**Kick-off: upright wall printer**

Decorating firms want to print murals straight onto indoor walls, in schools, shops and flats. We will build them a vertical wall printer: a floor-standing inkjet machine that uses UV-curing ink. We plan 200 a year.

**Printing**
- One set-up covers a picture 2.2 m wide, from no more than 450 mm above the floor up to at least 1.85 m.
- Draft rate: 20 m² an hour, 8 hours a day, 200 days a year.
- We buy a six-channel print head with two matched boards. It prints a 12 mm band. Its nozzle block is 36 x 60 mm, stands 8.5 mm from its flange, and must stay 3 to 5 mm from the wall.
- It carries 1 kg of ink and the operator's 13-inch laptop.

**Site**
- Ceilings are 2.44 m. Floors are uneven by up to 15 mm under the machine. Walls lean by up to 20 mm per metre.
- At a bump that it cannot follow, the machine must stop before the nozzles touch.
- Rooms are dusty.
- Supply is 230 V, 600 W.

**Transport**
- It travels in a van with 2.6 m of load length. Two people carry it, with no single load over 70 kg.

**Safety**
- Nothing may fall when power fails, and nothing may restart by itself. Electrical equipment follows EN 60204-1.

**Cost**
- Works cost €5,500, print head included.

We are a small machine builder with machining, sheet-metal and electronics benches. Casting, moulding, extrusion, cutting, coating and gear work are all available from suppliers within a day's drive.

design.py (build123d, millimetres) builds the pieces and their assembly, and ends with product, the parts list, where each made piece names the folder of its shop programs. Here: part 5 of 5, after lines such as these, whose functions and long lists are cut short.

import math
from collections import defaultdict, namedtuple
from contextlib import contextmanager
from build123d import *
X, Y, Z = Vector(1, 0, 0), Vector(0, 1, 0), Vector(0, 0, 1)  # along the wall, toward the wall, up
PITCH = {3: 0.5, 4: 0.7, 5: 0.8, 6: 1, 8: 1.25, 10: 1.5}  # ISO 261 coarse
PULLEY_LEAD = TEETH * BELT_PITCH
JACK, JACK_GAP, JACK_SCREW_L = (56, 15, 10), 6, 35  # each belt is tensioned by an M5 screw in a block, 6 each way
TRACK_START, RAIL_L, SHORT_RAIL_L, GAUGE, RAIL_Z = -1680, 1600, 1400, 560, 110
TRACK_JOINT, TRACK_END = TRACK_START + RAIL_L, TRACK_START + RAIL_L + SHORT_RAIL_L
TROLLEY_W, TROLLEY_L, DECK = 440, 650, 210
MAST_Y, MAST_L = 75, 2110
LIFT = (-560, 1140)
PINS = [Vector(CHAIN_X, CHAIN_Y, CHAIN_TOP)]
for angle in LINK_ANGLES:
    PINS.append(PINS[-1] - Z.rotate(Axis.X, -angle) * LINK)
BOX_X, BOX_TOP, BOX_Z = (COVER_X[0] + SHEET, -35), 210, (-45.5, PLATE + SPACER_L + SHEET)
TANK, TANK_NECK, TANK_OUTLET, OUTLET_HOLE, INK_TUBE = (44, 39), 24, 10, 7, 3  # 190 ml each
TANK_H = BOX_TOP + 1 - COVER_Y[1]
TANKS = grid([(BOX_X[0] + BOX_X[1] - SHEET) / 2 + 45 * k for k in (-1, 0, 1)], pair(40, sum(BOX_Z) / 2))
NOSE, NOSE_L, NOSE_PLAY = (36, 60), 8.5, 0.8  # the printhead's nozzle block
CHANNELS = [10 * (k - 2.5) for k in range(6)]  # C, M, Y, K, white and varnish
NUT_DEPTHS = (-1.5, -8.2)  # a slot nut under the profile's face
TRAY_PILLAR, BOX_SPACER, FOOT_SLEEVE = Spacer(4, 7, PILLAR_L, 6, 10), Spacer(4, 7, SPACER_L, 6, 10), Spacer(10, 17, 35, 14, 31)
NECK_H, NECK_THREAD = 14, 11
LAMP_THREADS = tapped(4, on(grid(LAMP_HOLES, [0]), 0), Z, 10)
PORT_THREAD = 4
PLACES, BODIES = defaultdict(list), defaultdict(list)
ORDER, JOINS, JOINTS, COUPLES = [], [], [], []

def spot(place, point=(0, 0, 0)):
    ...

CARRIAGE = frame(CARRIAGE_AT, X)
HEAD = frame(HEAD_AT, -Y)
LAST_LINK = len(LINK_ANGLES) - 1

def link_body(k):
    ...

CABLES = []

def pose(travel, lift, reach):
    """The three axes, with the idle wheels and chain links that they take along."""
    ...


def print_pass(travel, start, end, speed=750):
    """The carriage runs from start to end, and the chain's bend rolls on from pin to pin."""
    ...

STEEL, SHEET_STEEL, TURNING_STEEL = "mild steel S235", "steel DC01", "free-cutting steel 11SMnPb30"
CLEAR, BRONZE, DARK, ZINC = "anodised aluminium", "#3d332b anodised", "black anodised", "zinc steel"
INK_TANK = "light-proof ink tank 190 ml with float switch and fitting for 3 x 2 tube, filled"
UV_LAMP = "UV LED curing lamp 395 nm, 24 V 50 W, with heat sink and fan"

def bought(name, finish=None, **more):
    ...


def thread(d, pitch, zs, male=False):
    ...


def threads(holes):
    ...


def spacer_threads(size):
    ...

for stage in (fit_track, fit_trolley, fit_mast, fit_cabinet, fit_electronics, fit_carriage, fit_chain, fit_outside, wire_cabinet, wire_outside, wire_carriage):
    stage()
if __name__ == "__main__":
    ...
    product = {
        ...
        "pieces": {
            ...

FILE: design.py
            "Ink tank": bought(INK_TANK, "black plastic", material="HDPE", grams=190, threads=thread(TANK_NECK, 3, (TANK_H + NECK_H - NECK_THREAD, TANK_H + NECK_H), male=True)),
            "Float switch": bought(INK_TANK, "white plastic", material="PP", grams=4),
            "Vent cap": bought("vented ink tank cap", "black plastic", material="PP", threads=thread(TANK_NECK, 3, (0, NECK_THREAD))),
            "Stirrer cap": bought("vented ink tank cap with white-ink stirrer, 24 V 1 W", "white plastic", grams=30, threads=thread(TANK_NECK, 3, (0, NECK_THREAD))),
            "Ink alarm": bought("six-channel low-ink alarm and stirrer timer, 24 V 1 W, with adhesive pad", "#dcd6bc plastic", grams=60),
            "Cyan cap": bought("ink tank sealing cap, cyan", "#5a82c8 plastic", material="PP"),
            "White cap": bought("ink tank sealing cap, white", "white plastic", material="PP"),
            "Black cap": bought("ink tank sealing cap, black", "black plastic", material="PP"),
            "Magenta cap": bought("ink tank sealing cap, magenta", "#c04868 plastic", material="PP"),
            "Yellow cap": bought("ink tank sealing cap, yellow", "#dcc050 plastic", material="PP"),
            "UV lamp": bought(UV_LAMP, "black paint", grams=260, threads=threads(LAMP_THREADS)),
            "Lamp lens": bought(UV_LAMP, "#7a50ff plastic", grams=20),
            "Distance sensor": bought("ultrasonic distance sensor M18 x 1, 30 to 300 mm, 24 V, 0-10 V out, M12 plug", "chrome", grams=45, threads=thread(18, 1, (-16, 42), male=True)),
            "Sensor nut": bought("thin nut M18 x 1", "chrome", material="brass C360", threads=thread(18, 1, (0, 4))),
            "Laser": bought("cross-line laser module 12 x 47, 650 nm 1 mW, 5 V", "brass", grams=18),
            "Laptop": bought("13 inch laptop", "#26242a plastic", grams=1750, prop=True),
            "Laptop screen": bought("13 inch laptop", "#a9b4d2 plastic", grams=50, prop=True),
            "Power brick": bought("laptop adapter 19 V 90 W", "dark grey plastic", grams=350),
            "Slot nut M5": bought("slot nut M5 for slot 8, self-holding, with sprung tongue", ZINC, material=STEEL, threads=thread(5, 0.8, NUT_DEPTHS)),
            "Slot nut M6": bought("serrated slot nut M6 for slot 8, self-holding, with sprung tongue", ZINC, material=STEEL, threads=thread(6, 1, NUT_DEPTHS)),
            "Foot sleeve": bought("hexagon spacer M10 x 35, male and female", ZINC, material=STEEL, threads=spacer_threads(FOOT_SLEEVE)),
            "Tray pillar": bought("hexagon spacer M4 x 60, male and female", "brass", material="brass C360", threads=spacer_threads(TRAY_PILLAR)),
            "Box spacer": bought("hexagon spacer M4 x 32, male and female", "brass", material="brass C360", threads=spacer_threads(BOX_SPACER)),
            "Standoff M3": bought("STANDOFF M3x8"),
            "Standoff M4": bought("STANDOFF M4x10"),
            "Clinch nut M3": bought("CLINCH M3"),
            "Clinch nut M4": bought("CLINCH M4"),
            "Clinch stud": bought("STUD M4x12"),
            "Nut M4": bought("ISO4032 M4"),
            "Nut M5": bought("ISO4032 M5"),
            "Nut M6": bought("ISO4032 M6"),
            "Nut M10": bought("ISO4032 M10"),
            "Switch nut": bought("ISO4035 M8x1"),
            "Magnet": bought("MAGNET 10x3"),
            "Dowel 3x12": bought("ISO2338 3x12"),
            "Dowel 8x14": bought("ISO2338 8x14"),
            "Priming pad": bought("self-adhesive capping sponge 29 x 53 x 5", "white foam", material="foam"),
            "Suction port": bought("self-closing Luer-lock port M5 with sealing face, for the priming syringe", "chrome", material="stainless steel 304", threads=thread(5, PITCH[5], (0, -PORT_THREAD), male=True)),
            "Priming seal": bought("self-adhesive soft closed-cell EPDM foam frame 34 x 58 x 8", "black foam", material="foam"),
            "Toothed washer": bought("toothed lock washer DIN 6798 A 4.3", ZINC, material="spring steel"),
            "Bearing spacer": bought("ground bearing spacer 8.1 x 11.5 x 2", "steel", material=STEEL),
            "Button screw M3x5": bought("ISO7380 M3x5"),
            "Button screw M3x6": bought("ISO7380 M3x6"),
            "Button screw M3x8": bought("ISO7380 M3x8"),
            "Button screw M4x6": bought("ISO7380 M4x6"),
            "Button screw M4x8": bought("ISO7380 M4x8"),
            "Button screw M4x16": bought("ISO7380 M4x16"),
            "Button screw M5x12": bought("ISO7380 M5x12"),
            "Button screw M5x16": bought("ISO7380 M5x16"),
            "Button screw M6x12": bought("ISO7380 M6x12"),
            "Button screw M6x16": bought("ISO7380 M6x16"),
            "Button screw M6x30": bought("ISO7380 M6x30"),
            "Button screw M6x35": bought("ISO7380 M6x35"),
            "Button screw M8x20": bought("ISO7380 M8x20"),
            "Cap screw M3x8": bought("ISO4762 M3x8"),
            "Cap screw M3x10": bought("ISO4762 M3x10"),
            "Cap screw M3x12": bought("ISO4762 M3x12"),
            "Cap screw M3x20": bought("ISO4762 M3x20"),
            "Cap screw M4x12": bought("ISO4762 M4x12"),
            "Cap screw M4x16": bought("ISO4762 M4x16"),
            "Cap screw M4x30": bought("ISO4762 M4x30"),
            "Cap screw M4x35": bought("ISO4762 M4x35"),
            "Cap screw M5x16": bought("ISO4762 M5x16"),
            "Cap screw M5x20": bought("ISO4762 M5x20"),
            "Jack screw": bought(f"ISO4017 M5x{JACK_SCREW_L}"),
            "Cap screw M5x40": bought("ISO4762 M5x40"),
            "Cap screw M5x45": bought("ISO4762 M5x45"),
            "Cap screw M5x70": bought("ISO4762 M5x70"),
            "Cap screw M6x20": bought("ISO4762 M6x20"),
            "Cap screw M6x25": bought("ISO4762 M6x25"),
            "Cap screw M6x35": bought("ISO4762 M6x35"),
            "Set screw M4x5": bought("ISO4026 M4x5"),
            "Set screw M4x16": bought("ISO4026 M4x16"),
        },
        "bodies": BODIES,
        # Screws of axles, pulleys, belt grips and guides are set with thread locker, which is not listed as a join
        "joins": JOINS,
        "joints": sorted(JOINTS, key=lambda joint: ["track", "trolley", "carriage", joint["on"]].index(joint["on"])),
        "loops": [{"between": [link_body(LAST_LINK - 1), "carriage"], "at": PINS[LAST_LINK], "axis": X}],
        "couples": [
            {"follows": "travel pulley", "drive": "travel", "ratio": 360 / PULLEY_LEAD, "between": ["Drive pulley-1", "Track belt-1"], "belt": "Track belt bight-1"},
            {"follows": "lift pulley", "drive": "lift", "ratio": 360 / PULLEY_LEAD, "between": ["Drive pulley-2", "Belt grip-2"], "belt": "Lift belt-1"},
            {"follows": "return pulley", "drive": "lift pulley", "between": ["Return pulley-1", "Drive pulley-2"], "belt": "Lift belt-1"},
            *COUPLES],
        # Forces at the belt: motor torque x ratio x 0.95 over the pitch radius of 19.1; the stepper gives 0.5 N m running, and the servo is limited to twice its rating.
        # Asked: travel 40 N (62 kg at 0.3 m/s2, and rolling), lift 155 N (12 kg at 3 m/s2), reach 10 N. The brake holds 340 N.
        "drives": [{"joint": "travel", "by": ["Travel motor-1", "Travel motor rotor-1"], "rated": 240, "peak": 450, "speed": 200},
                   {"joint": "lift", "by": ["Lift motor-1", "Lift motor rotor-1"], "rated": 310, "peak": 620, "speed": 800, "brake": True},
                   {"joint": "reach", "by": ["Reach motor-1", "Lead screw-1"], "rated": 50, "peak": 120, "speed": 25}],
        "tools": [{"on": "Printhead-1", "at": spot(HEAD, (0, 0, -NOSE_L)), "payload_kg": 1}],  # the ink, which rides in the carriage's tanks
        # Cables of 3 mm and more are sheathed, with all their cores; the earth wires, the stop loop and the fan's leads are single. Plugs on the boards are left off
        # Rails
        #   110-240 V, 10 A: fused inlet, rocker switch, circuit breaker, filter, terminal block; on to both supplies, and through the contactor to the servo driver.
        #   24 V, 14.6 A, from its supply: fan; by fuse terminals to main board and brake board, and through the contactor to stepper driver (4 A),
        #     lamp driver (5 A) and, by the chain, gap board and head board (2 A). Brake board and gap board have a fuse each.
        #     The trunk has 2 cores of 2.5 mm2 to the terminal block, and 4 of 1.5 mm2 on to the contactor: one from each branch's fuse terminal, and their return.
        #   42 V, 2.4 A, from its supply: main board, chain socket, 7.5 mm chain cable, junction, head board, ribbon, printhead.
        # Loads and inputs
        #   Lift motor, its encoder and the braking resistor: servo driver, a cable each. Its brake: relay on the brake board, which the servo driver's brake output pulls.
        #   Travel motor: stepper driver, by the middle socket. Its encoder (stepper driver) and the track limit switch (main board): by the low socket.
        #   Reach motor, two end switches, two distance sensors: gap board. Mast limit switch, laser, ink alarm and stirrer: head board.
        #   Six float switches: ink alarm. The gap board's CLEAR line: head board, which halts the lift when it falls.
        #   Lamps and their fans: lamp driver, chain cable, junction. Head data: main board, 5 mm chain cable. Laptop: USB to the main board.
        #   Stop button: brake board; it drops the contactor, which cuts all motors and lamps, and lets the brake close. The main board sees it and ends the job.
        #   The braking resistor's thermal switch, normally closed: in series with the stop button.
        #   Start button: brake board; only it pulls the contactor in again, after a stop or a loss of mains.
        #   Earth: inlet to a stud of its own in the shell; from five more studs to the electronics plate, both doors, the mast and the trolley.
        "cables": CABLES,
        "order": ORDER,
        "beside": ["Power brick-1"],
        "show": [{"move": pose(-300, 0, -40), "seconds": 1.5}, {"move": pose(-300, 0, 0), "seconds": 0.8}, {"light": True, "seconds": 0.1},
                 *print_pass(-300, 0, LIFT[1]), {"move": pose(-288, LIFT[1], 0), "seconds": 0.4},
                 *print_pass(-288, LIFT[1], LIFT[0]), {"move": pose(-276, LIFT[0], 0), "seconds": 0.4},
                 *print_pass(-276, LIFT[0], 0)],
        "spec": {"grams": 75500, "size": [TRACK_END - TRACK_START, None, DECK + MAST_L], "volts": 230, "watts": 600,
                 "flows": [{"of": "ink", "bar": 0.03, "bore": 1, "in": spot(CARRIAGE, (TANKS[0][0], BOX_TOP, TANKS[0][1])), "out": spot(HEAD, (0, CHANNELS[0], 1 - NOSE_L))}]},
    }
